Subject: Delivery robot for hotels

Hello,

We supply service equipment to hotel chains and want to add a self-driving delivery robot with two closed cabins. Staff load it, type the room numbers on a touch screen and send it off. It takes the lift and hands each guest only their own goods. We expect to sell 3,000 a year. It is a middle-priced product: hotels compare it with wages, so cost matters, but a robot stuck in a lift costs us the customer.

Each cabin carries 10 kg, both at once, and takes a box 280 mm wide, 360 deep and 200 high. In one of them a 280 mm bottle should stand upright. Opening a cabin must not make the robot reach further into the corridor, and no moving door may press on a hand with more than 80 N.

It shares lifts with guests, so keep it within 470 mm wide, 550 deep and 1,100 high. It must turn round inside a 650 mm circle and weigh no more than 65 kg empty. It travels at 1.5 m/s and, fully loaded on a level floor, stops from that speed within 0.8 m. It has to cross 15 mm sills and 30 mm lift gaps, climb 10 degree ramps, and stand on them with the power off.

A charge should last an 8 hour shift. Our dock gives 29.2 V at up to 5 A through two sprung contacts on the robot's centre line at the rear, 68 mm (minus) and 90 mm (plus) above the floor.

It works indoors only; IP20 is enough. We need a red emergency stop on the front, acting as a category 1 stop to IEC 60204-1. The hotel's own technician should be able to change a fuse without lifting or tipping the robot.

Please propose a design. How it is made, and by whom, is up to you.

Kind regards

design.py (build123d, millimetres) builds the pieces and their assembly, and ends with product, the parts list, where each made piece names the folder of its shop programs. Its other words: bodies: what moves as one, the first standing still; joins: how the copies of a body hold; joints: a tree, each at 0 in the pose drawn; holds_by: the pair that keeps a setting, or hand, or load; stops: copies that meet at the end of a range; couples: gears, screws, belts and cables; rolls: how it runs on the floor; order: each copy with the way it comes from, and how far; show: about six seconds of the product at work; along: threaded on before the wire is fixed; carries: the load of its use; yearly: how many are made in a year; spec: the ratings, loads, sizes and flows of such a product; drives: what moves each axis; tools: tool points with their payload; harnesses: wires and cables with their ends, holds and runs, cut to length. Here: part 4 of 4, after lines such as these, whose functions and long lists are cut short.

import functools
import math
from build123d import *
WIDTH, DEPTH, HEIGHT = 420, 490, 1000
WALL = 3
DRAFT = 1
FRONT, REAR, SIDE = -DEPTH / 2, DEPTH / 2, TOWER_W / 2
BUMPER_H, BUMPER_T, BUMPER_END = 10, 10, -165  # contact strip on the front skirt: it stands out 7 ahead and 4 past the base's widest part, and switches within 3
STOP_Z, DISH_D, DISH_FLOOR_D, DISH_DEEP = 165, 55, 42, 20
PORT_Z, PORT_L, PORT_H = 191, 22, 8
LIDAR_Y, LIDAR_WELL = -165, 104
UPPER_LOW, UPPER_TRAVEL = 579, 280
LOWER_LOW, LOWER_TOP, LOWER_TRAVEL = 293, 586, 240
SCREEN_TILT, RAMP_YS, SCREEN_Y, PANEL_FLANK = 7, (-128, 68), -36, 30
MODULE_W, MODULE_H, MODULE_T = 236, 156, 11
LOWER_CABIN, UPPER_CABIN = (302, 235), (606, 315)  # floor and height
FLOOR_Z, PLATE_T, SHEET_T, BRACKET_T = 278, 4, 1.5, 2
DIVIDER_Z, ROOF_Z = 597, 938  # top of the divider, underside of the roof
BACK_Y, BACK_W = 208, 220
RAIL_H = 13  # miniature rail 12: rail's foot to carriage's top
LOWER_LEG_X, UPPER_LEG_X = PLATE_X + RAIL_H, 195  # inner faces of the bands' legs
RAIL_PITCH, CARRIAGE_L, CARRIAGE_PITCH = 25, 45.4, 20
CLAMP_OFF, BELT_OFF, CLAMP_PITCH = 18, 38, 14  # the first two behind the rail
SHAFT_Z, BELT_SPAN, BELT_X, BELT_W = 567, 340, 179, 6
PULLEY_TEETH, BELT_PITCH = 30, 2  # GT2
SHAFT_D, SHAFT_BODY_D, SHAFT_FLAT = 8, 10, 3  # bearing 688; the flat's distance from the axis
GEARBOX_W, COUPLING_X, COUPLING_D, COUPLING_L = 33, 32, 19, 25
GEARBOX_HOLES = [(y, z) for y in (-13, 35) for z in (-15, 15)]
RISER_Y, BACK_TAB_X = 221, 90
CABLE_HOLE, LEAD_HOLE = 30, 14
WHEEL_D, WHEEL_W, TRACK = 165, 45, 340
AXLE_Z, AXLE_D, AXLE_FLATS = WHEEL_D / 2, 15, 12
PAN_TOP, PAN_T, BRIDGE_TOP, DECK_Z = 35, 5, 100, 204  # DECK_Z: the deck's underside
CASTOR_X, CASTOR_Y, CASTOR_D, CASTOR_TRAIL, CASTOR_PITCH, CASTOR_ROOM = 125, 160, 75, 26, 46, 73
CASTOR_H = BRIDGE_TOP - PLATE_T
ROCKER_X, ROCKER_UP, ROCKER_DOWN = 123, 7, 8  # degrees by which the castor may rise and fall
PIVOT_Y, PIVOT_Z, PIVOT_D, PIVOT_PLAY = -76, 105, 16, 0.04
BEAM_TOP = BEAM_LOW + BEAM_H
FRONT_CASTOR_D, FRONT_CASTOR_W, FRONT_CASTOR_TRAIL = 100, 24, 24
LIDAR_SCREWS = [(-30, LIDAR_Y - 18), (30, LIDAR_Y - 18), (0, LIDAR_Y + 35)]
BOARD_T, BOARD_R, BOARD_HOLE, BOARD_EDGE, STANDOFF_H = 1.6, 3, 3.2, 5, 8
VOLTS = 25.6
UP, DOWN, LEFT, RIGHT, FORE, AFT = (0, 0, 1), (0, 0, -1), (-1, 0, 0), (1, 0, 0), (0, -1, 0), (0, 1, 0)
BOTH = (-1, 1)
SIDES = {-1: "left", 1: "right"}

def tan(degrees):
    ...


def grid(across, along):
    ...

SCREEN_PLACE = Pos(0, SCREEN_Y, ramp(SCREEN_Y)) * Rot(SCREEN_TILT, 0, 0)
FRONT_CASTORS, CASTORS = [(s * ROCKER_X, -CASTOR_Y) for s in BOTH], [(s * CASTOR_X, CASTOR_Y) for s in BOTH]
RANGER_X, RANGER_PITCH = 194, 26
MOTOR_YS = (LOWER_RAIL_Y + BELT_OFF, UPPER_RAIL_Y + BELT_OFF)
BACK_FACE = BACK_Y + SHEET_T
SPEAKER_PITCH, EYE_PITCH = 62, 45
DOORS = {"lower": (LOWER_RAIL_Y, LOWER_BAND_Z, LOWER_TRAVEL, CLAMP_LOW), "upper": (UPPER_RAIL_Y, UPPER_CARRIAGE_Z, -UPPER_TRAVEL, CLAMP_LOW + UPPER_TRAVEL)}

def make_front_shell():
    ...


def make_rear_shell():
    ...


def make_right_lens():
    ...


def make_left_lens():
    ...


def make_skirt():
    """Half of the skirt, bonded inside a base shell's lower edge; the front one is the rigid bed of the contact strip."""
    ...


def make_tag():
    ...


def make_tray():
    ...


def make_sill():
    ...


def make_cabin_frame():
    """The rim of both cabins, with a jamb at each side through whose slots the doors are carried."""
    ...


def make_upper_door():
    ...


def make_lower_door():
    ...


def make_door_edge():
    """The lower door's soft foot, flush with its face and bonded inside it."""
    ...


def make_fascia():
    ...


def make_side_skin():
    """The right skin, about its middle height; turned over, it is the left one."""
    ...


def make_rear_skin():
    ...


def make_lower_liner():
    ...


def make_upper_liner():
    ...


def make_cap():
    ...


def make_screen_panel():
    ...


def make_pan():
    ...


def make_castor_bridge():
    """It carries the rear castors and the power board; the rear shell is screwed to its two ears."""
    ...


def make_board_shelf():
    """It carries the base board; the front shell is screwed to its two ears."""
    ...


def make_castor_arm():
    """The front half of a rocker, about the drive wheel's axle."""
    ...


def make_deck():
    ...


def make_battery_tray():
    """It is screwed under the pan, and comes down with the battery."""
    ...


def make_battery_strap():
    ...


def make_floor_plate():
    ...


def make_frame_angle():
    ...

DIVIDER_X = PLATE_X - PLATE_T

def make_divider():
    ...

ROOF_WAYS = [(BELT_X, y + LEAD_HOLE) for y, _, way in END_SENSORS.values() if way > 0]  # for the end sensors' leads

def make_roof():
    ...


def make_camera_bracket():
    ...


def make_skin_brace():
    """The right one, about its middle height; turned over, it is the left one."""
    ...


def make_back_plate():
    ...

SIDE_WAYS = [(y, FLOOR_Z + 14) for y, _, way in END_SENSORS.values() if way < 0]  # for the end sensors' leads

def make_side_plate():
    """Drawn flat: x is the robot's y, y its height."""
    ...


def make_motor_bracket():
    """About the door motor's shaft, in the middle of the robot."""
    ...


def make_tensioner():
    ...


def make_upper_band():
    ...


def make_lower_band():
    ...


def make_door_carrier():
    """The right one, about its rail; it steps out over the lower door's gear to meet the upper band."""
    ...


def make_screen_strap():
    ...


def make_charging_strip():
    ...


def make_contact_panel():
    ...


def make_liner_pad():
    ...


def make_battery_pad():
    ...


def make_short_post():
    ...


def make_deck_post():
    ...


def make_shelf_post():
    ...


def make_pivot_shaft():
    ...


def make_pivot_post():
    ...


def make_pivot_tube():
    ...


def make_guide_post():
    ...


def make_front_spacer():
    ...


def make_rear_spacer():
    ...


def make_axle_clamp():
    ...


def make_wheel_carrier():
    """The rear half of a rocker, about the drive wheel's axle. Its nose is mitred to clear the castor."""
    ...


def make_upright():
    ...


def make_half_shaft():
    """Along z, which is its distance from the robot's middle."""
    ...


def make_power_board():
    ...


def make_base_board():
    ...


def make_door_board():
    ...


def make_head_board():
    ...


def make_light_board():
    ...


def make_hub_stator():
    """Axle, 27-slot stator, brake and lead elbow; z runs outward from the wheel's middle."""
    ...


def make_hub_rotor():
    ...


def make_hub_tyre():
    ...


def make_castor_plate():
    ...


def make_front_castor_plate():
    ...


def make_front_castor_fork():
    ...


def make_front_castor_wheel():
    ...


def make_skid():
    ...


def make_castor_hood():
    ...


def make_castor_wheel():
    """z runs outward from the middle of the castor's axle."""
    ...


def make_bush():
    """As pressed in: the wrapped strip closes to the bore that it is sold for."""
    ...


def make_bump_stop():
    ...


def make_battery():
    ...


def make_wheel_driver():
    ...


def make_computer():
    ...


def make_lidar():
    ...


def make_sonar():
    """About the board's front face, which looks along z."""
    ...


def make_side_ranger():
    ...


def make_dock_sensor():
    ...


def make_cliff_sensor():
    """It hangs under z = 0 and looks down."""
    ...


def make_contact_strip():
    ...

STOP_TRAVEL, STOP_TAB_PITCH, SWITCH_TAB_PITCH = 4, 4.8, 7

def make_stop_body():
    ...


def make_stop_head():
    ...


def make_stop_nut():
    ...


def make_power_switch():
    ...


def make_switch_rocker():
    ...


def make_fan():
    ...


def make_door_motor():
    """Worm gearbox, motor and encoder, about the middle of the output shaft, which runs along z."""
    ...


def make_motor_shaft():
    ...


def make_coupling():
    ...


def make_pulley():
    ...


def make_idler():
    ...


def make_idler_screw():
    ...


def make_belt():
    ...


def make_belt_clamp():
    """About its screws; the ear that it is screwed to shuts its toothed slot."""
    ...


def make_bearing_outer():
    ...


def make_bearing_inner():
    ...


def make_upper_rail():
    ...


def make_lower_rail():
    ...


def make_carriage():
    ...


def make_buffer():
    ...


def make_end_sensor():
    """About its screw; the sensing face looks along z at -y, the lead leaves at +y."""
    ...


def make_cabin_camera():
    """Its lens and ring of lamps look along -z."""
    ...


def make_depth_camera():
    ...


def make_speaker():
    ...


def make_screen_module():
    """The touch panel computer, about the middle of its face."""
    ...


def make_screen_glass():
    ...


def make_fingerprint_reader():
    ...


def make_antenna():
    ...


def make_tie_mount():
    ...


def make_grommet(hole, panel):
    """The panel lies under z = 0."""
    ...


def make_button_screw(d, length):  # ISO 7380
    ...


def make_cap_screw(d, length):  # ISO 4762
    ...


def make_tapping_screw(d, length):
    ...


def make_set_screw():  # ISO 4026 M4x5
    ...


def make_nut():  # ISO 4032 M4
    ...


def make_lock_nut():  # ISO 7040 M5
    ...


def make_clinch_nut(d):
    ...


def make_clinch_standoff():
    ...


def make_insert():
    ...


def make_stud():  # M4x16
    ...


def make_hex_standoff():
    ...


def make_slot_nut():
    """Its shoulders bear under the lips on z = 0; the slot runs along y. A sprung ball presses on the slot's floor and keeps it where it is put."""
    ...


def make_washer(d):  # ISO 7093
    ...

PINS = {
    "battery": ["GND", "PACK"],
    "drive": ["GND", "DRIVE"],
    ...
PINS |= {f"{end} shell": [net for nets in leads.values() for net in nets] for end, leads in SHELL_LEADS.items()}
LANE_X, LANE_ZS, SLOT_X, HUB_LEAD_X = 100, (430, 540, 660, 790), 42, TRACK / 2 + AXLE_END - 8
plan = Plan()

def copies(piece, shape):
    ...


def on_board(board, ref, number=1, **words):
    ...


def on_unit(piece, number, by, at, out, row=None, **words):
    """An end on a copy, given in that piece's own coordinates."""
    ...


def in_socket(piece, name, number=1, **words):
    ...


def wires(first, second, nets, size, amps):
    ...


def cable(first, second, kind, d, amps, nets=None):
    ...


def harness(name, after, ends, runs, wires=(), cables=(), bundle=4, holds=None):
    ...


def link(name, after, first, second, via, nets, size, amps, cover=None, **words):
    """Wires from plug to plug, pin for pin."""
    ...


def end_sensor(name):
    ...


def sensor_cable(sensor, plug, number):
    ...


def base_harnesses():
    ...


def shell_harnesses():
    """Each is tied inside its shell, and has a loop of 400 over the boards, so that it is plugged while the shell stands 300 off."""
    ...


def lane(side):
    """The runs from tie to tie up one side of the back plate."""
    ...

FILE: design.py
def tower_harnesses():
    after, lane_y = "@back", BACK_FACE + 8
    nets = ["+24V_TOWER>+24V", *PINS["tower"][1:]]
    yield link("Tower supply", "@deck", on_board("Power", "J6"), on_board("Door", "J1", after=after), [185, (-10, 192, DECK_Z), (0, RISER_Y - 3, FLOOR_Z), "supply", 41], nets, "AWG22", 0.9, "braid", bundle=5.5)

    ends = {door: in_socket("Door motor", "plug", n) for n, door in enumerate(DOORS, 1)} | {f"{door} bridge": on_board("Door", f"J{n}", after=after, keyed="numbered sleeve") for n, door in enumerate(DOORS, 3)}
    runs = [["lower", 70, "divider 1", 132, "divider 2"], ["upper", 65, (-42, 124, 578), "divider 2"], ["divider 2", 150, (0, BACK_Y, SHAFT_Z), (14, 226, 548), "motors"], *(["motors", 96, f"{door} bridge"] for door in DOORS)]
    yield harness("Door motors", "@tower", ends, runs, [wire for door in DOORS for wire in wires(door, f"{door} bridge", PINS[f"{door} motor"], "AWG24", 0.7)], bundle=6)

    (shut_y, z), (open_y, _) = SIDE_WAYS
    ends = {"shut": end_sensor("lower shut"), "open": end_sensor("upper open"), "in 1": on_board("Door", "J5", after=after, keyed="numbered sleeve"), "in 2": on_board("Door", "J6", after=after, keyed="numbered sleeve")}
    runs = [
        ["shut", 110, "plate", 140, (180, shut_y, z + 16), (DIVIDER_X, shut_y, z), "floor 1", 97, "floor 2"],
        ["open", 165, (180, open_y, z + 16), (DIVIDER_X, open_y, z), "floor 2"],
        ["floor 2", 142, "floor 3", 120, (128, 208, 288), "edge"],
        ["edge", 65, (94, 226, 350), "in 1"],
        ["edge", 80, (98, 228, 360), "in 2"],
    ]
    yield harness("Low sensors", "@tower", ends, runs, cables=[sensor_cable("shut", "in 1", 1), sensor_cable("open", "in 2", 2)], bundle=4.5)

    ends = {"computer": in_socket("Computer", "net", after="@deck"), "screen": in_socket("Screen", "net"), "door board": on_board("Door", "J2"), "head board": on_board("Head", "J1")}
    ends |= {"speaker": on_unit("Speaker", 1, "lead", (-18, -20, 10), FORE), "amplifier": on_board("Head", "J3", keyed="numbered sleeve")}
    for n, door in enumerate(DOORS, 1):
        ends |= {f"{door} camera": in_socket("Cabin camera", "plug", n), f"{door} port": in_socket("Screen", f"{door} camera", keyed="numbered sleeve")}
    runs = [
        ["computer", 120, (-SLOT_X, 200, 236), (-SLOT_X, RISER_Y - 2, FLOOR_Z), "left foot", 145, (-90, lane_y, 350), "left 1"],
        *lane("left"),
        ["door board", 135, (-70, 226, 480), "left 2"],
        ["lower camera", 135, (-75, lane_y, 478), "left 2"],
        ["speaker", 60, "left 4", 125, "left top"],
        ["upper camera", 90, (-60, lane_y, 858), "left top"],
        ["left top", 215, (-44, RISER_Y, ROOF_Z), (-50, 180, 958), "screen"],
        ["left top", 232, (-41, RISER_Y - 3, ROOF_Z), (-36, 180, 956), (-40, 110, 950), "lower port"],
        ["left top", 234, (-38, RISER_Y - 3, ROOF_Z), (-24, 180, 956), (-22, 110, 950), "upper port"],
        ["left top", 135, (-40, RISER_Y + 4, ROOF_Z), (-18, 206, 962), "head board"],
        ["left top", 145, (-32, RISER_Y + 4, ROOF_Z), (4, 206, 962), "amplifier"],
    ]
    leads = wires("door board", "head board", PINS["supply"], "AWG22", 0.7) + wires("speaker", "amplifier", PINS["left speaker"], "AWG26", 0.4)
    cables = [cable("computer", "screen", "Cat6 slim patch cable", 3.8, 0.1), *(cable(f"{door} camera", f"{door} port", "USB cable", 3, 0.3) for door in DOORS)]
    yield harness("Left riser", after, ends, runs, leads, cables, bundle=8)

    (open_x, open_y), (shut_x, shut_y) = ROOF_WAYS
    ends = {"computer": in_socket("Computer", "eye", after="@deck"), "camera": in_socket("Depth camera", "usb"), "speaker": on_unit("Speaker", 2, "lead", (18, -20, 10), FORE), "amplifier": on_board("Head", "J4", keyed="numbered sleeve")}
    ends |= {"open": end_sensor("lower open"), "shut": end_sensor("upper shut"), "in 3": on_board("Door", "J7", keyed="numbered sleeve"), "in 4": on_board("Door", "J8", keyed="numbered sleeve")}
    runs = [
        ["computer", 120, (SLOT_X, 200, 236), (SLOT_X, RISER_Y - 2, FLOOR_Z), "right foot", 145, (94, lane_y - 2, 350), "right 1"],
        *lane("right"),
        ["in 3", 65, "right 1"],
        ["in 4", 52, "right 1"],
        ["speaker", 60, "right 4", 125, "right top"],
        ["roof 1", 175, (125, -135, 948), (70, -128, 952), "camera"],
        ["right top", 135, (40, RISER_Y + 4, ROOF_Z), (18, 206, 962), "amplifier"],
        ["right top", 125, (46, RISER_Y, ROOF_Z), (60, 200, 953), "roof 4", 102, "roof 3", 92, "roof 2", 112, "roof 1", 136, (open_x - 6, open_y + 14, 954), (open_x, open_y, ROOF_Z), "open"],
        ["roof 2", 100, (shut_x - 6, shut_y + 14, 954), (shut_x, shut_y, ROOF_Z), "shut"],
    ]
    cables = [cable("computer", "camera", "USB cable", 4, 0.5), sensor_cable("open", "in 3", 3), sensor_cable("shut", "in 4", 4)]
    yield harness("Right riser", after, ends, runs, wires("speaker", "amplifier", PINS["right speaker"], "AWG26", 0.4), cables, bundle=7)


def head_harnesses():
    after = "Antenna-2"
    yield link("Screen supply", after, on_board("Head", "J2", keyed="numbered sleeve"), in_socket("Screen", "supply"), [55], PINS["supply"], "AWG24", 0.5)
    yield harness("Audio cable", after, {"a": on_board("Head", "J5"), "b": in_socket("Screen", "audio", keyed="numbered sleeve")}, [["a", 55, "b"]], cables=[cable("a", "b", "USB cable", 3, 0.01)])
    tape = {"by": "tape", "on": "Screen-1", "at": tuple((SCREEN_PLACE * Pos(0, -55, -WALL - MODULE_T - 1.3)).position), "along": (0, 1, tan(SCREEN_TILT))}
    yield link("Reader lead", after, in_socket("Fingerprint reader", "plug"), in_socket("Screen", "reader"), [100, (0, -125, 959), "tape", 75], PINS["usb"], "AWG28", 0.05, "twisted", holds={"tape": tape})
    for n, (s, side) in enumerate(SIDES.items(), 1):
        ends = {"a": on_unit("Antenna", n, "lead", (0, 22.5, 0.9), AFT), "b": in_socket("Screen", f"{side} aerial", exit=(s, 0, 0))}
        yield harness(f"{side.title()} aerial", after, ends, [["a", 145, (s * 160, -8, 964), (s * 130, -4, 956), "b"]], cables=[cable("a", "b", "coax 1.13", 1.13, 0.01)])


HARNESSES = [*base_harnesses(), *shell_harnesses(), *tower_harnesses(), *head_harnesses()]

if __name__ == "__main__":
    assembly = Compound(children=[
        *copies("Front shell", make_front_shell()),  # Front shell
        *copies("Rear shell", make_rear_shell()),  # Rear shell
        *copies("Right lens", make_right_lens()),  # Right lens
        *copies("Left lens", make_left_lens()),  # Left lens
        *copies("Skirt", make_skirt()),  # Skirt
        *copies("Contact panel", make_contact_panel()),  # Contact panel
        *copies("Tray", make_tray()),  # Tray
        *copies("Sill", make_sill()),  # Sill
        *copies("Cabin frame", make_cabin_frame()),  # Cabin frame
        *copies("Upper door", make_upper_door()),  # Upper door
        *copies("Lower door", make_lower_door()),  # Lower door
        *copies("Door edge", make_door_edge()),  # Door edge
        *copies("Fascia", make_fascia()),  # Fascia
        *copies("Side skin", make_side_skin()),  # Side skin
        *copies("Rear skin", make_rear_skin()),  # Rear skin
        *copies("Lower liner", make_lower_liner()),  # Lower liner
        *copies("Upper liner", make_upper_liner()),  # Upper liner
        *copies("Cap", make_cap()),  # Cap
        *copies("Screen panel", make_screen_panel()),  # Screen panel
        *copies("Pan", make_pan()),  # Pan
        *copies("Castor bridge", make_castor_bridge()),  # Castor bridge
        *copies("Board shelf", make_board_shelf()),  # Board shelf
        *copies("Castor arm", make_castor_arm()),  # Castor arm
        *copies("Deck", make_deck()),  # Deck
        *copies("Axle clamp", make_axle_clamp()),  # Axle clamp
        *copies("Battery tray", make_battery_tray()),  # Battery tray
        *copies("Battery strap", make_battery_strap()),  # Battery strap
        *copies("Floor plate", make_floor_plate()),  # Floor plate
        *copies("Frame angle", make_frame_angle()),  # Frame angle
        *copies("Divider", make_divider()),  # Divider
        *copies("Roof", make_roof()),  # Roof
        *copies("Camera bracket", make_camera_bracket()),  # Camera bracket
        *copies("Skin brace", make_skin_brace()),  # Skin brace
        *copies("Back plate", make_back_plate()),  # Back plate
        *copies("Side plate", make_side_plate()),  # Side plate
        *copies("Motor bracket", make_motor_bracket()),  # Motor bracket
        *copies("Tensioner", make_tensioner()),  # Tensioner
        *copies("Upper band", make_upper_band()),  # Upper band
        *copies("Lower band", make_lower_band()),  # Lower band
        *copies("Door carrier", make_door_carrier()),  # Door carrier
        *copies("Screen strap", make_screen_strap()),  # Screen strap
        *copies("Charging strip", make_charging_strip()),  # Charging strip
        *copies("Liner pad", make_liner_pad()),  # Liner pad
        *copies("Battery pad", make_battery_pad()),  # Battery pad
        *copies("Short post", make_short_post()),  # Short post
        *copies("Deck post", make_deck_post()),  # Deck post
        *copies("Shelf post", make_shelf_post()),  # Shelf post
        *copies("Pivot post", make_pivot_post()),  # Pivot post
        *copies("Pivot shaft", make_pivot_shaft()),  # Pivot shaft
        *copies("Pivot tube", make_pivot_tube()),  # Pivot tube
        *copies("Guide post", make_guide_post()),  # Guide post
        *copies("Front spacer", make_front_spacer()),  # Front spacer
        *copies("Rear spacer", make_rear_spacer()),  # Rear spacer
        *copies("Wheel carrier", make_wheel_carrier()),  # Wheel carrier
        *copies("Upright", make_upright()),  # Upright
        *copies("Half shaft", make_half_shaft()),  # Half shaft
        *copies("Power board", make_power_board()),  # Power board
        *copies("Base board", make_base_board()),  # Base board
        *copies("Door board", make_door_board()),  # Door board
        *copies("Head board", make_head_board()),  # Head board
        *copies("Light board", make_light_board()),  # Light board
        *copies("Hub stator", make_hub_stator()),  # Hub stator
        *copies("Hub rotor", make_hub_rotor()),  # Hub rotor
        *copies("Hub tyre", make_hub_tyre()),  # Hub tyre
        *copies("Castor plate", make_castor_plate()),  # Castor plate
        *copies("Castor hood", make_castor_hood()),  # Castor hood
        *copies("Castor wheel", make_castor_wheel()),  # Castor wheel
        *copies("Front castor plate", make_front_castor_plate()),  # Front castor plate
        *copies("Front castor fork", make_front_castor_fork()),  # Front castor fork
        *copies("Front castor wheel", make_front_castor_wheel()),  # Front castor wheel
        *copies("Skid", make_skid()),  # Skid
        *copies("Bush", make_bush()),  # Bush
        *copies("Bump stop", make_bump_stop()),  # Bump stop
        *copies("Battery", make_battery()),  # Battery
        *copies("Wheel driver", make_wheel_driver()),  # Wheel driver
        *copies("Computer", make_computer()),  # Computer
        *copies("Lidar", make_lidar()),  # Lidar
        *copies("Sonar", make_sonar()),  # Sonar
        *copies("Side ranger", make_side_ranger()),  # Side ranger
        *copies("Cliff sensor", make_cliff_sensor()),  # Cliff sensor
        *copies("Dock sensor", make_dock_sensor()),  # Dock sensor
        *copies("Contact strip", make_contact_strip()),  # Contact strip
        *copies("Stop body", make_stop_body()),  # Stop body
        *copies("Stop head", make_stop_head()),  # Stop head
        *copies("Stop nut", make_stop_nut()),  # Stop nut
        *copies("Power switch", make_power_switch()),  # Power switch
        *copies("Switch rocker", make_switch_rocker()),  # Switch rocker
        *copies("Fan", make_fan()),  # Fan
        *copies("Tag", make_tag()),  # Tag
        *copies("Door motor", make_door_motor()),  # Door motor
        *copies("Motor shaft", make_motor_shaft()),  # Motor shaft
        *copies("Coupling", make_coupling()),  # Coupling
        *copies("Pulley", make_pulley()),  # Pulley
        *copies("Idler", make_idler()),  # Idler
        *copies("Idler screw", make_idler_screw()),  # Idler screw
        *copies("Belt", make_belt()),  # Belt
        *copies("Belt clamp", make_belt_clamp()),  # Belt clamp
        *copies("Bearing outer", make_bearing_outer()),  # Bearing outer
        *copies("Bearing inner", make_bearing_inner()),  # Bearing inner
        *copies("Upper rail", make_upper_rail()),  # Upper rail
        *copies("Upper carriage", make_carriage()),  # Upper carriage
        *copies("Lower rail", make_lower_rail()),  # Lower rail
        *copies("Lower carriage", make_carriage()),  # Lower carriage
        *copies("Buffer", make_buffer()),  # Buffer
        *copies("End sensor", make_end_sensor()),  # End sensor
        *copies("Cabin camera", make_cabin_camera()),  # Cabin camera
        *copies("Depth camera", make_depth_camera()),  # Depth camera
        *copies("Speaker", make_speaker()),  # Speaker
        *copies("Screen", make_screen_module()),  # Screen
        *copies("Screen glass", make_screen_glass()),  # Screen glass
        *copies("Fingerprint reader", make_fingerprint_reader()),  # Fingerprint reader
        *copies("Antenna", make_antenna()),  # Antenna
        *copies("Tie mount", make_tie_mount()),  # Tie mount
        *copies("Deck grommet", make_grommet(CABLE_HOLE, PLATE_T)),  # Deck grommet
        *copies("Back grommet", make_grommet(CABLE_HOLE, SHEET_T)),  # Back grommet
        *copies("Side grommet", make_grommet(LEAD_HOLE, PLATE_T)),  # Side grommet
        *copies("Roof grommet", make_grommet(LEAD_HOLE, SHEET_T)),  # Roof grommet
        *copies("Hex standoff", make_hex_standoff()),  # Hex standoff
        *copies("Slot nut", make_slot_nut()),  # Slot nut
        *copies("Screw M3x5", make_button_screw(3, 5)),  # Screw M3x5
        *copies("Screw M3x6", make_button_screw(3, 6)),  # Screw M3x6
        *copies("Screw M3x8", make_button_screw(3, 8)),  # Screw M3x8
        *copies("Screw M3x10", make_button_screw(3, 10)),  # Screw M3x10
        *copies("Screw M4x8", make_button_screw(4, 8)),  # Screw M4x8
        *copies("Screw M4x10", make_button_screw(4, 10)),  # Screw M4x10
        *copies("Screw M5x10", make_button_screw(5, 10)),  # Screw M5x10
        *copies("Screw M5x16", make_button_screw(5, 16)),  # Screw M5x16
        *copies("Screw M6x16", make_button_screw(6, 16)),  # Screw M6x16
        *copies("Screw M8x12", make_button_screw(8, 12)),  # Screw M8x12
        *copies("Screw M8x16", make_button_screw(8, 16)),  # Screw M8x16
        *copies("Screw M8x20", make_button_screw(8, 20)),  # Screw M8x20
        *copies("Washer M8", make_washer(8)),  # Washer M8
        *copies("Washer M12", make_washer(12)),  # Washer M12
        *copies("Cap screw M3x8", make_cap_screw(3, 8)),  # Cap screw M3x8
        *copies("Cap screw M6x20", make_cap_screw(6, 20)),  # Cap screw M6x20
        *copies("Tapping screw 2.9x8", make_tapping_screw(2.9, 8)),  # Tapping screw 2.9x8
        *copies("Tapping screw 2.9x9.5", make_tapping_screw(2.9, 9.5)),  # Tapping screw 2.9x9.5
        *copies("Tapping screw 2.9x22", make_tapping_screw(2.9, 22)),  # Tapping screw 2.9x22
        *copies("Tapping screw 3.5x9.5", make_tapping_screw(3.5, 9.5)),  # Tapping screw 3.5x9.5
        *copies("Tapping screw 3.5x13", make_tapping_screw(3.5, 13)),  # Tapping screw 3.5x13
        *copies("Insert", make_insert()),  # Insert
        *copies("Set screw", make_set_screw()),  # Set screw
        *copies("Nut M4", make_nut()),  # Nut M4
        *copies("Lock nut M5", make_lock_nut()),  # Lock nut M5
        *copies("Clinch nut M3", make_clinch_nut(3)),  # Clinch nut M3
        *copies("Clinch nut M4", make_clinch_nut(4)),  # Clinch nut M4
        *copies("Clinch standoff", make_clinch_standoff()),  # Clinch standoff
        *copies("Stud M4x16", make_stud()),  # Stud M4x16
    ])


def made(folder, material, finish):
    return {"folder": folder, "material": material, "finish": finish}


def unit(name, material, finish, grams, **more):
    return {"bought": name, "material": material, "finish": finish, "grams": grams, **more}


def tapped(d, mouths, way, deep):
    pitch = {3: 0.5, 4: 0.7, 22: 1.5}[d]
    return [{"male": False, "d": d, "pitch": pitch, "from": mouth, "to": tuple(Vector(mouth) + Vector(way) * deep)} for mouth in mouths]


def hinge(moves, on, at, axis=RIGHT):
    return {"name": moves, "type": "hinge", "on": on, "moves": moves, "at": at, "axis": axis}


HUB_MOTOR = "hub servo motor 6.5 inch, 24 V 200 W, 7 N m, 18 N m peak, with spring-applied brake 6 N m, Hall sensors and 1024-line encoder, IP65"
FRONT_CASTOR = "robot castor 100 x 24, polyurethane, short trail, with ball-race swivel, top plate 60 square, 90 kg"
CASTOR = "twin-wheel robot castor 75 with ball-race swivel, top plate 60 square, 75 kg"
DOOR_MOTOR = "worm gear motor 24 V 100 rpm, 0.65 N m, 58 x 40, two 8 mm shafts, with encoder"
STOP_BUTTON = "emergency stop button 22 mm, low 31 mm head, twist release, 2 NC"
ROCKER = "snap-in round rocker switch for a 20 mm hole, on-off-on, 10 A 30 V DC"
BEARING = "flanged ball bearing F688-2RS, 8 x 16 x 5"
RAIL = "profile rail and carriage miniature 12, long, {} long, 3.72 kN"
SCREEN = "10.1 inch touch panel computer with 4G and Wi-Fi, 9 to 36 V, 10 W"
CARRIAGE_THREADS = tapped(3, [(x, y, RAIL_H) for x, y in grid(CARRIAGE_PITCH, CARRIAGE_PITCH)], DOWN, 4)
RANGER_THREADS = tapped(3, [(s * RANGER_PITCH / 2, DECK_Z - PORT_Z, 0) for s in BOTH], FORE, 7)
TURN_PER_MM = 360 / (PULLEY_TEETH * BELT_PITCH)

product = {
    "name": "Hotel delivery robot",
    "yearly": 3000,
    "pieces": {
        "Front shell": made("front_shell", "ABS", "white plastic"),
        "Rear shell": made("rear_shell", "ABS", "white plastic"),
        "Right lens": made("right_lens", "PC", "#dfe8ff plastic"),
        "Left lens": made("left_lens", "PC", "#dfe8ff plastic"),
        "Skirt": made("skirt", "ABS", "black plastic"),
        "Contact panel": made("contact_panel", "PC-ABS V0", "black plastic"),
        "Tray": made("tray", "ABS", "white plastic"),
        "Sill": made("sill", "ABS", "white plastic"),
        "Cabin frame": made("cabin_frame", "ABS", "white plastic"),
        "Upper door": made("upper_door", "ABS", "white plastic"),
        "Lower door": made("lower_door", "ABS", "white plastic"),
        "Door edge": made("door_edge", "rubber CR", "white plastic"),
        "Fascia": made("fascia", "PC", "#08090b plastic"),  # dyed to pass infrared
        "Side skin": made("side_skin", "ABS", "white plastic"),
        "Rear skin": made("rear_skin", "ABS", "white plastic"),
        "Lower liner": made("lower_liner", "ABS", "light grey plastic"),
        "Upper liner": made("upper_liner", "ABS", "light grey plastic"),
        "Cap": made("cap", "PC-ABS", "white plastic"),
        "Screen panel": made("screen_panel", "PC-ABS", "white plastic"),
        "Pan": made("pan", "mild steel S235", "black paint"),
        "Castor bridge": made("castor_bridge", "mild steel S235", "black paint"),
        "Board shelf": made("board_shelf", "aluminium 6061-T6", "aluminium"),
        "Castor arm": made("castor_arm", "structural steel S355", "zinc steel"),
        "Deck": made("deck", "aluminium 6061-T6", "aluminium"),
        "Axle clamp": made("axle_clamp", "structural steel S355", "zinc steel"),
        "Battery tray": made("battery_tray", "steel DC01", "zinc steel"),
        "Battery strap": made("battery_strap", "steel DC01", "zinc steel"),
        "Floor plate": made("floor_plate", "aluminium 6061-T6", "aluminium"),
        "Frame angle": made("frame_angle", "steel DC01", "zinc steel"),
        "Divider": made("divider", "steel DC01", "zinc steel"),
        "Roof": made("roof", "steel DC01", "zinc steel"),
        "Camera bracket": made("camera_bracket", "steel DC01", "zinc steel"),
        "Skin brace": made("skin_brace", "mild steel S235", "zinc steel"),
        "Back plate": made("back_plate", "steel DC01", "zinc steel"),
        "Side plate": made("side_plate", "aluminium 6061-T6", "aluminium"),
        "Motor bracket": made("motor_bracket", "steel DC01", "zinc steel"),
        "Tensioner": made("tensioner", "mild steel S235", "zinc steel"),
        "Upper band": made("upper_band", "mild steel S235", "zinc steel"),
        "Lower band": made("lower_band", "mild steel S235", "zinc steel"),
        "Door carrier": made("door_carrier", "steel DC01", "zinc steel"),
        "Screen strap": made("screen_strap", "steel DC01", "zinc steel"),
        "Charging strip": made("charging_strip", "brass C260", "nickel"),
        "Liner pad": made("liner_pad", "foam", "dark grey foam"),
        "Battery pad": made("battery_pad", "foam", "dark grey foam"),
        "Short post": made("short_post", "free-cutting steel 11SMnPb30", "zinc steel"),
        "Deck post": made("deck_post", "free-cutting steel 11SMnPb30", "zinc steel"),
        "Shelf post": made("shelf_post", "free-cutting steel 11SMnPb30", "zinc steel"),
        "Pivot post": made("pivot_post", "aluminium 6061-T6", "aluminium"),
        "Pivot shaft": made("pivot_shaft", "steel C45", "blackened steel"),
        "Pivot tube": made("pivot_tube", "mild steel S235", "zinc steel"),
        "Guide post": made("guide_post", "free-cutting steel 11SMnPb30", "zinc steel"),
        "Front spacer": made("front_spacer", "free-cutting steel 11SMnPb30", "zinc steel"),
        "Rear spacer": made("rear_spacer", "free-cutting steel 11SMnPb30", "zinc steel"),
        "Wheel carrier": made("wheel_carrier", "aluminium 6061-T6", "aluminium"),
        "Upright": made("upright", "aluminium 6063-T6", "aluminium"),
        "Half shaft": made("half_shaft", "stainless steel 303", "stainless steel"),
        "Power board": made("power_board", "FR4", "green plastic"),
        "Base board": made("base_board", "FR4", "green plastic"),
        "Door board": made("door_board", "FR4", "green plastic"),
        "Head board": made("head_board", "FR4", "green plastic"),
        "Light board": made("light_board", "FR4", "white plastic"),
        "Hub stator": unit(HUB_MOTOR, "steel", "steel", 1750),
        "Hub rotor": unit(HUB_MOTOR, "aluminium", "black paint", 1100),
        "Hub tyre": unit(HUB_MOTOR, "rubber", "black rubber", 400),
        "Castor plate": unit(CASTOR, "steel", "zinc steel", 116),
        "Castor hood": unit(CASTOR, "PA6", "black plastic", 67),
        "Castor wheel": unit(CASTOR, "PA6", "black plastic", 51),
        "Front castor plate": unit(FRONT_CASTOR, "steel", "zinc steel", 116),
        "Front castor fork": unit(FRONT_CASTOR, "steel", "zinc steel", 150),
        "Front castor wheel": unit(FRONT_CASTOR, "PA6", "black plastic", 145),
        "Skid": unit("nylon glide 25 x 12 with an M6 x 8 steel stud", "PA6", "black plastic", 9, threads=[{"male": True, "d": 6, "pitch": 1, "from": [0, 0, 0], "to": [0, 0, -8]}]),
        "Bush": unit("flanged composite bush 16 x 18 x 12, flange 24", "bronze", "steel", 7),
        "Bump stop": unit("rubber stop ring 30 x 25 for a 12 mm rod", "rubber", "black rubber", 17),
        "Battery": unit("LiFePO4 battery pack 25.6 V 20 Ah, 40 A, with protection board, thermistor, coulomb counter on CAN and XT60 socket", "PVC", "#1f6fd0 plastic", 4600),
        "Wheel driver": unit("two-channel hub servo driver 24 V, 2 x 15 A, 30 A peak, CAN, stop input", "aluminium", "dark grey paint", 430),
        "Computer": unit("fanless navigation computer 9 to 36 V, 20 W", "aluminium", "dark grey paint", 750),
        "Lidar": unit("planar lidar 270 degrees, 10 m, 5 V 2 W, USB", "PC", "black plastic", 260, threads=tapped(3, [(x, y - LIDAR_Y, 0) for x, y in LIDAR_SCREWS], UP, 7)),
        "Sonar": unit("ultrasonic range sensor module 40 kHz, two 16 mm transducers, 5 V", "FR4", "black plastic", 9),
        "Side ranger": unit("infrared time-of-flight range sensor 5 V, RS485", "PC", "black plastic", 12, threads=RANGER_THREADS),
        "Dock sensor": unit("infrared docking beacon receiver with time-of-flight range sensor 5 V, RS485", "PC", "black plastic", 15, threads=RANGER_THREADS),
        "Cliff sensor": unit("infrared time-of-flight cliff sensor 5 V, 2 degree beam, RS485", "PC", "black plastic", 7, threads=tapped(3, [(s * RANGER_PITCH / 2, 0, 0) for s in BOTH], DOWN, 7)),
        "Contact strip": unit("self-adhesive safety contact strip 10 x 10, 510 long, switching within 3 mm, with 8k2 end resistor and lead", "rubber", "black rubber", 50),
        "Stop body": unit(STOP_BUTTON, "PA6", "light grey plastic", 30, threads=[{"male": True, "d": 22, "pitch": 1.5, "from": [0, 0, -13], "to": [0, 0, -0.5]}]),
        "Stop head": unit(STOP_BUTTON, "PA6", "#b5142d plastic", 9),
        "Stop nut": unit(STOP_BUTTON, "PA6", "grey plastic", 4, threads=tapped(22, [(0, 0, 0)], UP, 6)),
        "Power switch": unit(ROCKER, "PA6", "black plastic", 4),
        "Switch rocker": unit(ROCKER, "PC", "black plastic", 1.6),
        "Fan": unit("fan 50 x 15, 24 V 1.5 W", "PBT", "black plastic", 28),
        "Tag": unit("self-adhesive RFID asset tag", "PET", "#1c2333 plastic", 0.5),
        "Door motor": unit(DOOR_MOTOR, "zinc", "zinc", 400, threads=tapped(4, [(x, y, GEARBOX_W / 2) for x, y in GEARBOX_HOLES], DOWN, 7.5)),
        "Motor shaft": unit(DOOR_MOTOR, "steel", "steel", 25),
        "Coupling": unit("slit beam shaft coupling 8 to 8, 19 x 25, 1.5 N m, 2 degrees", "aluminium", "aluminium", 14, threads=tapped(4, [(COUPLING_D / 2, 0, z) for z in (-6, 6)], LEFT, (COUPLING_D - SHAFT_D) / 2)),
        "Pulley": unit("flanged GT2 timing pulley with one set screw, 30 teeth, bore 8", "aluminium", "aluminium", 8.4, threads=tapped(4, [(8, 0, 8)], LEFT, 4)),
        "Idler": unit("toothed idler GT2, 30 teeth, 6 mm belt, on ball bearings, bore 5", "aluminium", "aluminium", 8),
        "Idler screw": unit("shoulder screw 5 x 10, M4 x 8", "steel", "blackened steel", 4, threads=[{"male": True, "d": 4, "pitch": 0.7, "from": [0, 0, 0], "to": [0, 0, -8]}]),

        "Belt": unit("timing belt round-tooth 2 mm, 6 wide, endless, 740 long, 370 teeth", "rubber", "black rubber", 5.5, flexible=True),
        "Belt clamp": unit("toothed clamp block for a 6 mm GT2 belt", "aluminium", "aluminium", 10, threads=tapped(3, [(0, s * CLAMP_PITCH / 2, 0) for s in BOTH], DOWN, 8)),
        "Bearing outer": unit(BEARING, "steel", "steel", 3),
        "Bearing inner": unit(BEARING, "steel", "steel", 1.4),
        "Upper rail": unit(RAIL.format(325), "bearing steel", "ground steel", 211),
        "Upper carriage": unit(RAIL.format(325), "bearing steel", "ground steel", 54, threads=CARRIAGE_THREADS),
        "Lower rail": unit(RAIL.format(285), "bearing steel", "ground steel", 185),
        "Lower carriage": unit(RAIL.format(285), "bearing steel", "ground steel", 54, threads=CARRIAGE_THREADS),
        "Buffer": unit("rubber buffer 10 x 10 with an M3 x 4 stud", "rubber", "black rubber", 1.5, threads=[{"male": True, "d": 3, "pitch": 0.5, "from": [0, 0, 0], "to": [0, 0, -PLATE_T]}]),
        "End sensor": unit("flat inductive proximity sensor 4 mm, 24 V, NPN, with lead", "PBT", "#d9a21b plastic", 6),
        "Cabin camera": unit("USB camera module with a ring of LED lamps, 5 V 1.5 W", "PC", "black plastic", 18),
        "Depth camera": unit("active infrared stereo depth camera 90 x 25 x 25, USB, 5 V 2.5 W", "aluminium", "black plastic", 90, threads=tapped(3, [(s * EYE_PITCH / 2, 0, 0) for s in BOTH], UP, 6)),
        "Speaker": unit("boxed loudspeaker 8 ohm 2 W, with leads", "ABS", "black plastic", 45),
        "Screen": unit(SCREEN, "aluminium", "black plastic", 620),
        "Screen glass": unit(SCREEN, "glass", "#a9c8f5 plastic", 74),
        "Fingerprint reader": unit("capacitive fingerprint reader module 5 V, USB", "PC", "black plastic", 8),
        "Antenna": unit("self-adhesive 4G and Wi-Fi antenna with U.FL lead", "PET", "black plastic", 1),
        "Tie mount": unit("self-adhesive cable tie mount 13 x 13", "PA6", "white plastic", 0.4),
        "Deck grommet": unit("rubber grommet for a 30 mm hole, 30 x 26, 4 mm panel", "rubber", "black rubber", 4),
        "Back grommet": unit("rubber grommet for a 30 mm hole, 30 x 26, 1.5 mm panel", "rubber", "black rubber", 3),
        "Side grommet": unit("rubber grommet for a 14 mm hole, 14 x 10, 4 mm panel", "rubber", "black rubber", 1),
        "Roof grommet": unit("rubber grommet for a 14 mm hole, 14 x 10, 1.5 mm panel", "rubber", "black rubber", 0.8),
        "Hex standoff": unit("hexagon standoff M3 x 8, male and female, brass", "brass", "brass", 1.6, threads=[{"male": True, "d": 3, "pitch": 0.5, "from": [0, 0, 0], "to": [0, 0, -6]}, *tapped(3, [(0, 0, STANDOFF_H)], DOWN, 6)]),
        "Slot nut": unit("slot nut M4 with spring ball for slot 6, steel", "mild steel", "zinc steel", 3, threads=tapped(4, [(0, 0, 1.3)], DOWN, 4.4)),
        "Screw M3x5": {"bought": "ISO7380 M3x5"},
        "Screw M3x6": {"bought": "ISO7380 M3x6"},
        "Screw M3x8": {"bought": "ISO7380 M3x8"},
        "Screw M3x10": {"bought": "ISO7380 M3x10"},
        "Screw M4x8": {"bought": "ISO7380 M4x8"},
        "Screw M4x10": {"bought": "ISO7380 M4x10"},
        "Screw M5x10": {"bought": "ISO7380 M5x10"},
        "Screw M5x16": {"bought": "ISO7380 M5x16"},
        "Screw M6x16": {"bought": "ISO7380 M6x16"},
        "Screw M8x12": {"bought": "ISO7380 M8x12"},
        "Screw M8x16": {"bought": "ISO7380 M8x16"},
        "Screw M8x20": {"bought": "ISO7380 M8x20"},
        "Washer M8": unit("large washer 8.4 x 24 x 2, ISO 7093", "steel", "zinc steel", 6),
        "Washer M12": unit("large washer 13 x 37 x 3, ISO 7093", "steel", "zinc steel", 22),
        "Cap screw M3x8": {"bought": "ISO4762 M3x8"},
        "Cap screw M6x20": {"bought": "ISO4762 M6x20"},
        "Tapping screw 2.9x8": {"bought": "TAPPING 2.9x8"},
        "Tapping screw 2.9x9.5": {"bought": "TAPPING 2.9x9.5"},
        "Tapping screw 2.9x22": {"bought": "TAPPING 2.9x22"},
        "Tapping screw 3.5x9.5": {"bought": "TAPPING 3.5x9.5"},
        "Tapping screw 3.5x13": {"bought": "TAPPING 3.5x13"},
        "Insert": {"bought": "INSERT M4x8"},
        "Set screw": {"bought": "ISO4026 M4x5"},
        "Nut M4": {"bought": "ISO4032 M4"},
        "Lock nut M5": {"bought": "ISO7040 M5"},
        "Clinch nut M3": {"bought": "CLINCH M3"},
        "Clinch nut M4": {"bought": "CLINCH M4"},
        "Clinch standoff": {"bought": "STANDOFF M3x8"},
        "Stud M4x16": {"bought": "STUD M4x16"},
    },
    "bodies": plan.bodies,
    "joins": plan.joins,
    "joints": [
        *[hinge(f"{side} carrier", "chassis", [s * ROCKER_X, PIVOT_Y, PIVOT_Z]) | {"name": f"{side} suspension", "range": [-ROCKER_UP, ROCKER_DOWN], "holds_by": "load"} for s, side in SIDES.items()],
        *[hinge(f"{side} wheel", f"{side} carrier", [s * TRACK / 2, 0, AXLE_Z]) for s, side in SIDES.items()],
        *[hinge(f"castor {n}", f"{side} carrier", [s * ROCKER_X, -CASTOR_Y, BEAM_TOP], UP) for n, (s, side) in enumerate(SIDES.items(), 1)],
        *[hinge(f"castor {n} wheel", f"castor {n}", [x, y + FRONT_CASTOR_TRAIL, FRONT_CASTOR_D / 2]) for n, (x, y) in enumerate(FRONT_CASTORS, 1)],
        *[hinge(f"castor {n}", "chassis", [x, y, CASTOR_H], UP) for n, (x, y) in enumerate(CASTORS, 3)],
        *[hinge(f"castor {n} {side} wheel", f"castor {n}", [x, y + CASTOR_TRAIL, CASTOR_D / 2]) for n, (x, y) in enumerate(CASTORS, 3) for side in SIDES.values()],
        *[{"name": f"{door} door", "type": "slide", "on": "chassis", "moves": f"{door} door", "at": [LOWER_LEG_X, y, z], "axis": UP if travel > 0 else DOWN, "range": [0, abs(travel)]} for door, (y, z, travel, _) in DOORS.items()],
        *[hinge(f"{door} shaft", "chassis", [0, y, SHAFT_Z]) for door, y in zip(DOORS, MOTOR_YS)],
        *[hinge(f"{door} {side} idler", "chassis", [s * BELT_X, y, SHAFT_Z + BELT_SPAN]) for door, y in zip(DOORS, MOTOR_YS) for s, side in SIDES.items()],
        {"name": "stop button", "type": "slide", "on": "chassis", "moves": "stop button", "at": [0, FRONT, STOP_Z], "axis": AFT, "range": [0, STOP_TRAVEL], "holds_by": ["Stop head-1", "Stop body-1"]},
    ],
    "stops": [
        *[{"joint": f"{side} suspension", "at": at, "between": [f"Wheel carrier-{n}", f"Bump stop-{n + 2 * k}"]} for n, side in enumerate(SIDES.values(), 1) for k, at in enumerate((-ROCKER_UP, ROCKER_DOWN))],
        *[{"joint": f"{door} door", "at": k * abs(DOORS[door][2]), "between": [f"{door.title()} carriage-1", f"Buffer-{2 * n + k + 1}"]} for n, door in enumerate(DOORS) for k in (0, 1)],
        {"joint": "stop button", "at": STOP_TRAVEL, "between": ["Stop head-1", "Stop body-1"]},
    ],
    "couples": [
        {"follows": "lower shaft", "drive": "lower door", "ratio": -TURN_PER_MM, "between": ["Pulley-1", "Belt clamp-1"], "belt": "Belt-1"},
        {"follows": "upper shaft", "drive": "upper door", "ratio": TURN_PER_MM, "between": ["Pulley-3", "Belt clamp-3"], "belt": "Belt-3"},
        *[{"follows": f"{door} {side} idler", "drive": f"{door} shaft", "between": [f"Idler-{2 * k + n + 1}", f"Pulley-{2 * n + k + 1}"], "belt": f"Belt-{2 * n + k + 1}"} for n, door in enumerate(DOORS) for k, side in enumerate(SIDES.values())],
    ],
    "rolls": {
        "along": FORE,
        "wheels": [[f"{side} wheel", f"Hub tyre-{n}"] for n, side in enumerate(SIDES.values(), 1)]
        + [[f"castor {n} wheel", f"Front castor wheel-{n}"] for n in (1, 2)]
        + [[f"castor {n + 3} {side} wheel", f"Castor wheel-{2 * n + k}"] for n in range(len(CASTORS)) for k, side in enumerate(SIDES.values(), 1)],
    },
    "drives": [
        # the driver brakes with 5.5 N m at most, and with 6 at a crawl down a ramp: with both cabins full, the rear castors would lift at 6.6
        *[{"joint": f"{side} wheel", "by": [f"Hub stator-{n}", f"Hub rotor-{n}"], "rated": 7, "peak": 18, "speed": 1044, "brake": True} for n, side in enumerate(SIDES.values(), 1)],
        *[{"joint": f"{door} door", "by": [f"Door motor-{n}", f"Motor shaft-{n}"], "rated": 40, "peak": 40, "speed": 100, "brake": True} for n, door in enumerate(DOORS, 1)],
    ],
    "tools": [{"on": "Upper liner-1", "at": [0, 0, UPPER_CABIN[0]], "payload_kg": 10}, {"on": "Lower liner-1", "at": [0, 0, LOWER_CABIN[0]], "payload_kg": 10}],
    "carries": [{"on": ["Upper liner-1"], "newtons": 100}, {"on": ["Lower liner-1"], "newtons": 100}],
    "harnesses": HARNESSES,
    "order": plan.order,
    "show": [
        {"light": True, "seconds": 0.3},
        {"move": {"roll": 600}, "seconds": 1.5},
        {"move": {"upper door": UPPER_TRAVEL}, "seconds": 1.4},
        {"move": {"upper door": 0}, "seconds": 1.1},
        {"move": {"lower door": LOWER_TRAVEL}, "seconds": 1.3},
        {"move": {"lower door": 0}, "seconds": 1},
        {"move": {"roll": 0}, "seconds": 1.4},
    ],
    "spec": {"size": [round(WIDTH + 2 * (BUMPER_T - WALL + BUMPER_END * tan(DRAFT))), DEPTH + BUMPER_T - WALL, HEIGHT], "grams": 58000, "volts": VOLTS, "watts": 60, "ip": 20, "run_hours": 8},  # volts, mean watts and IP are estimates
}
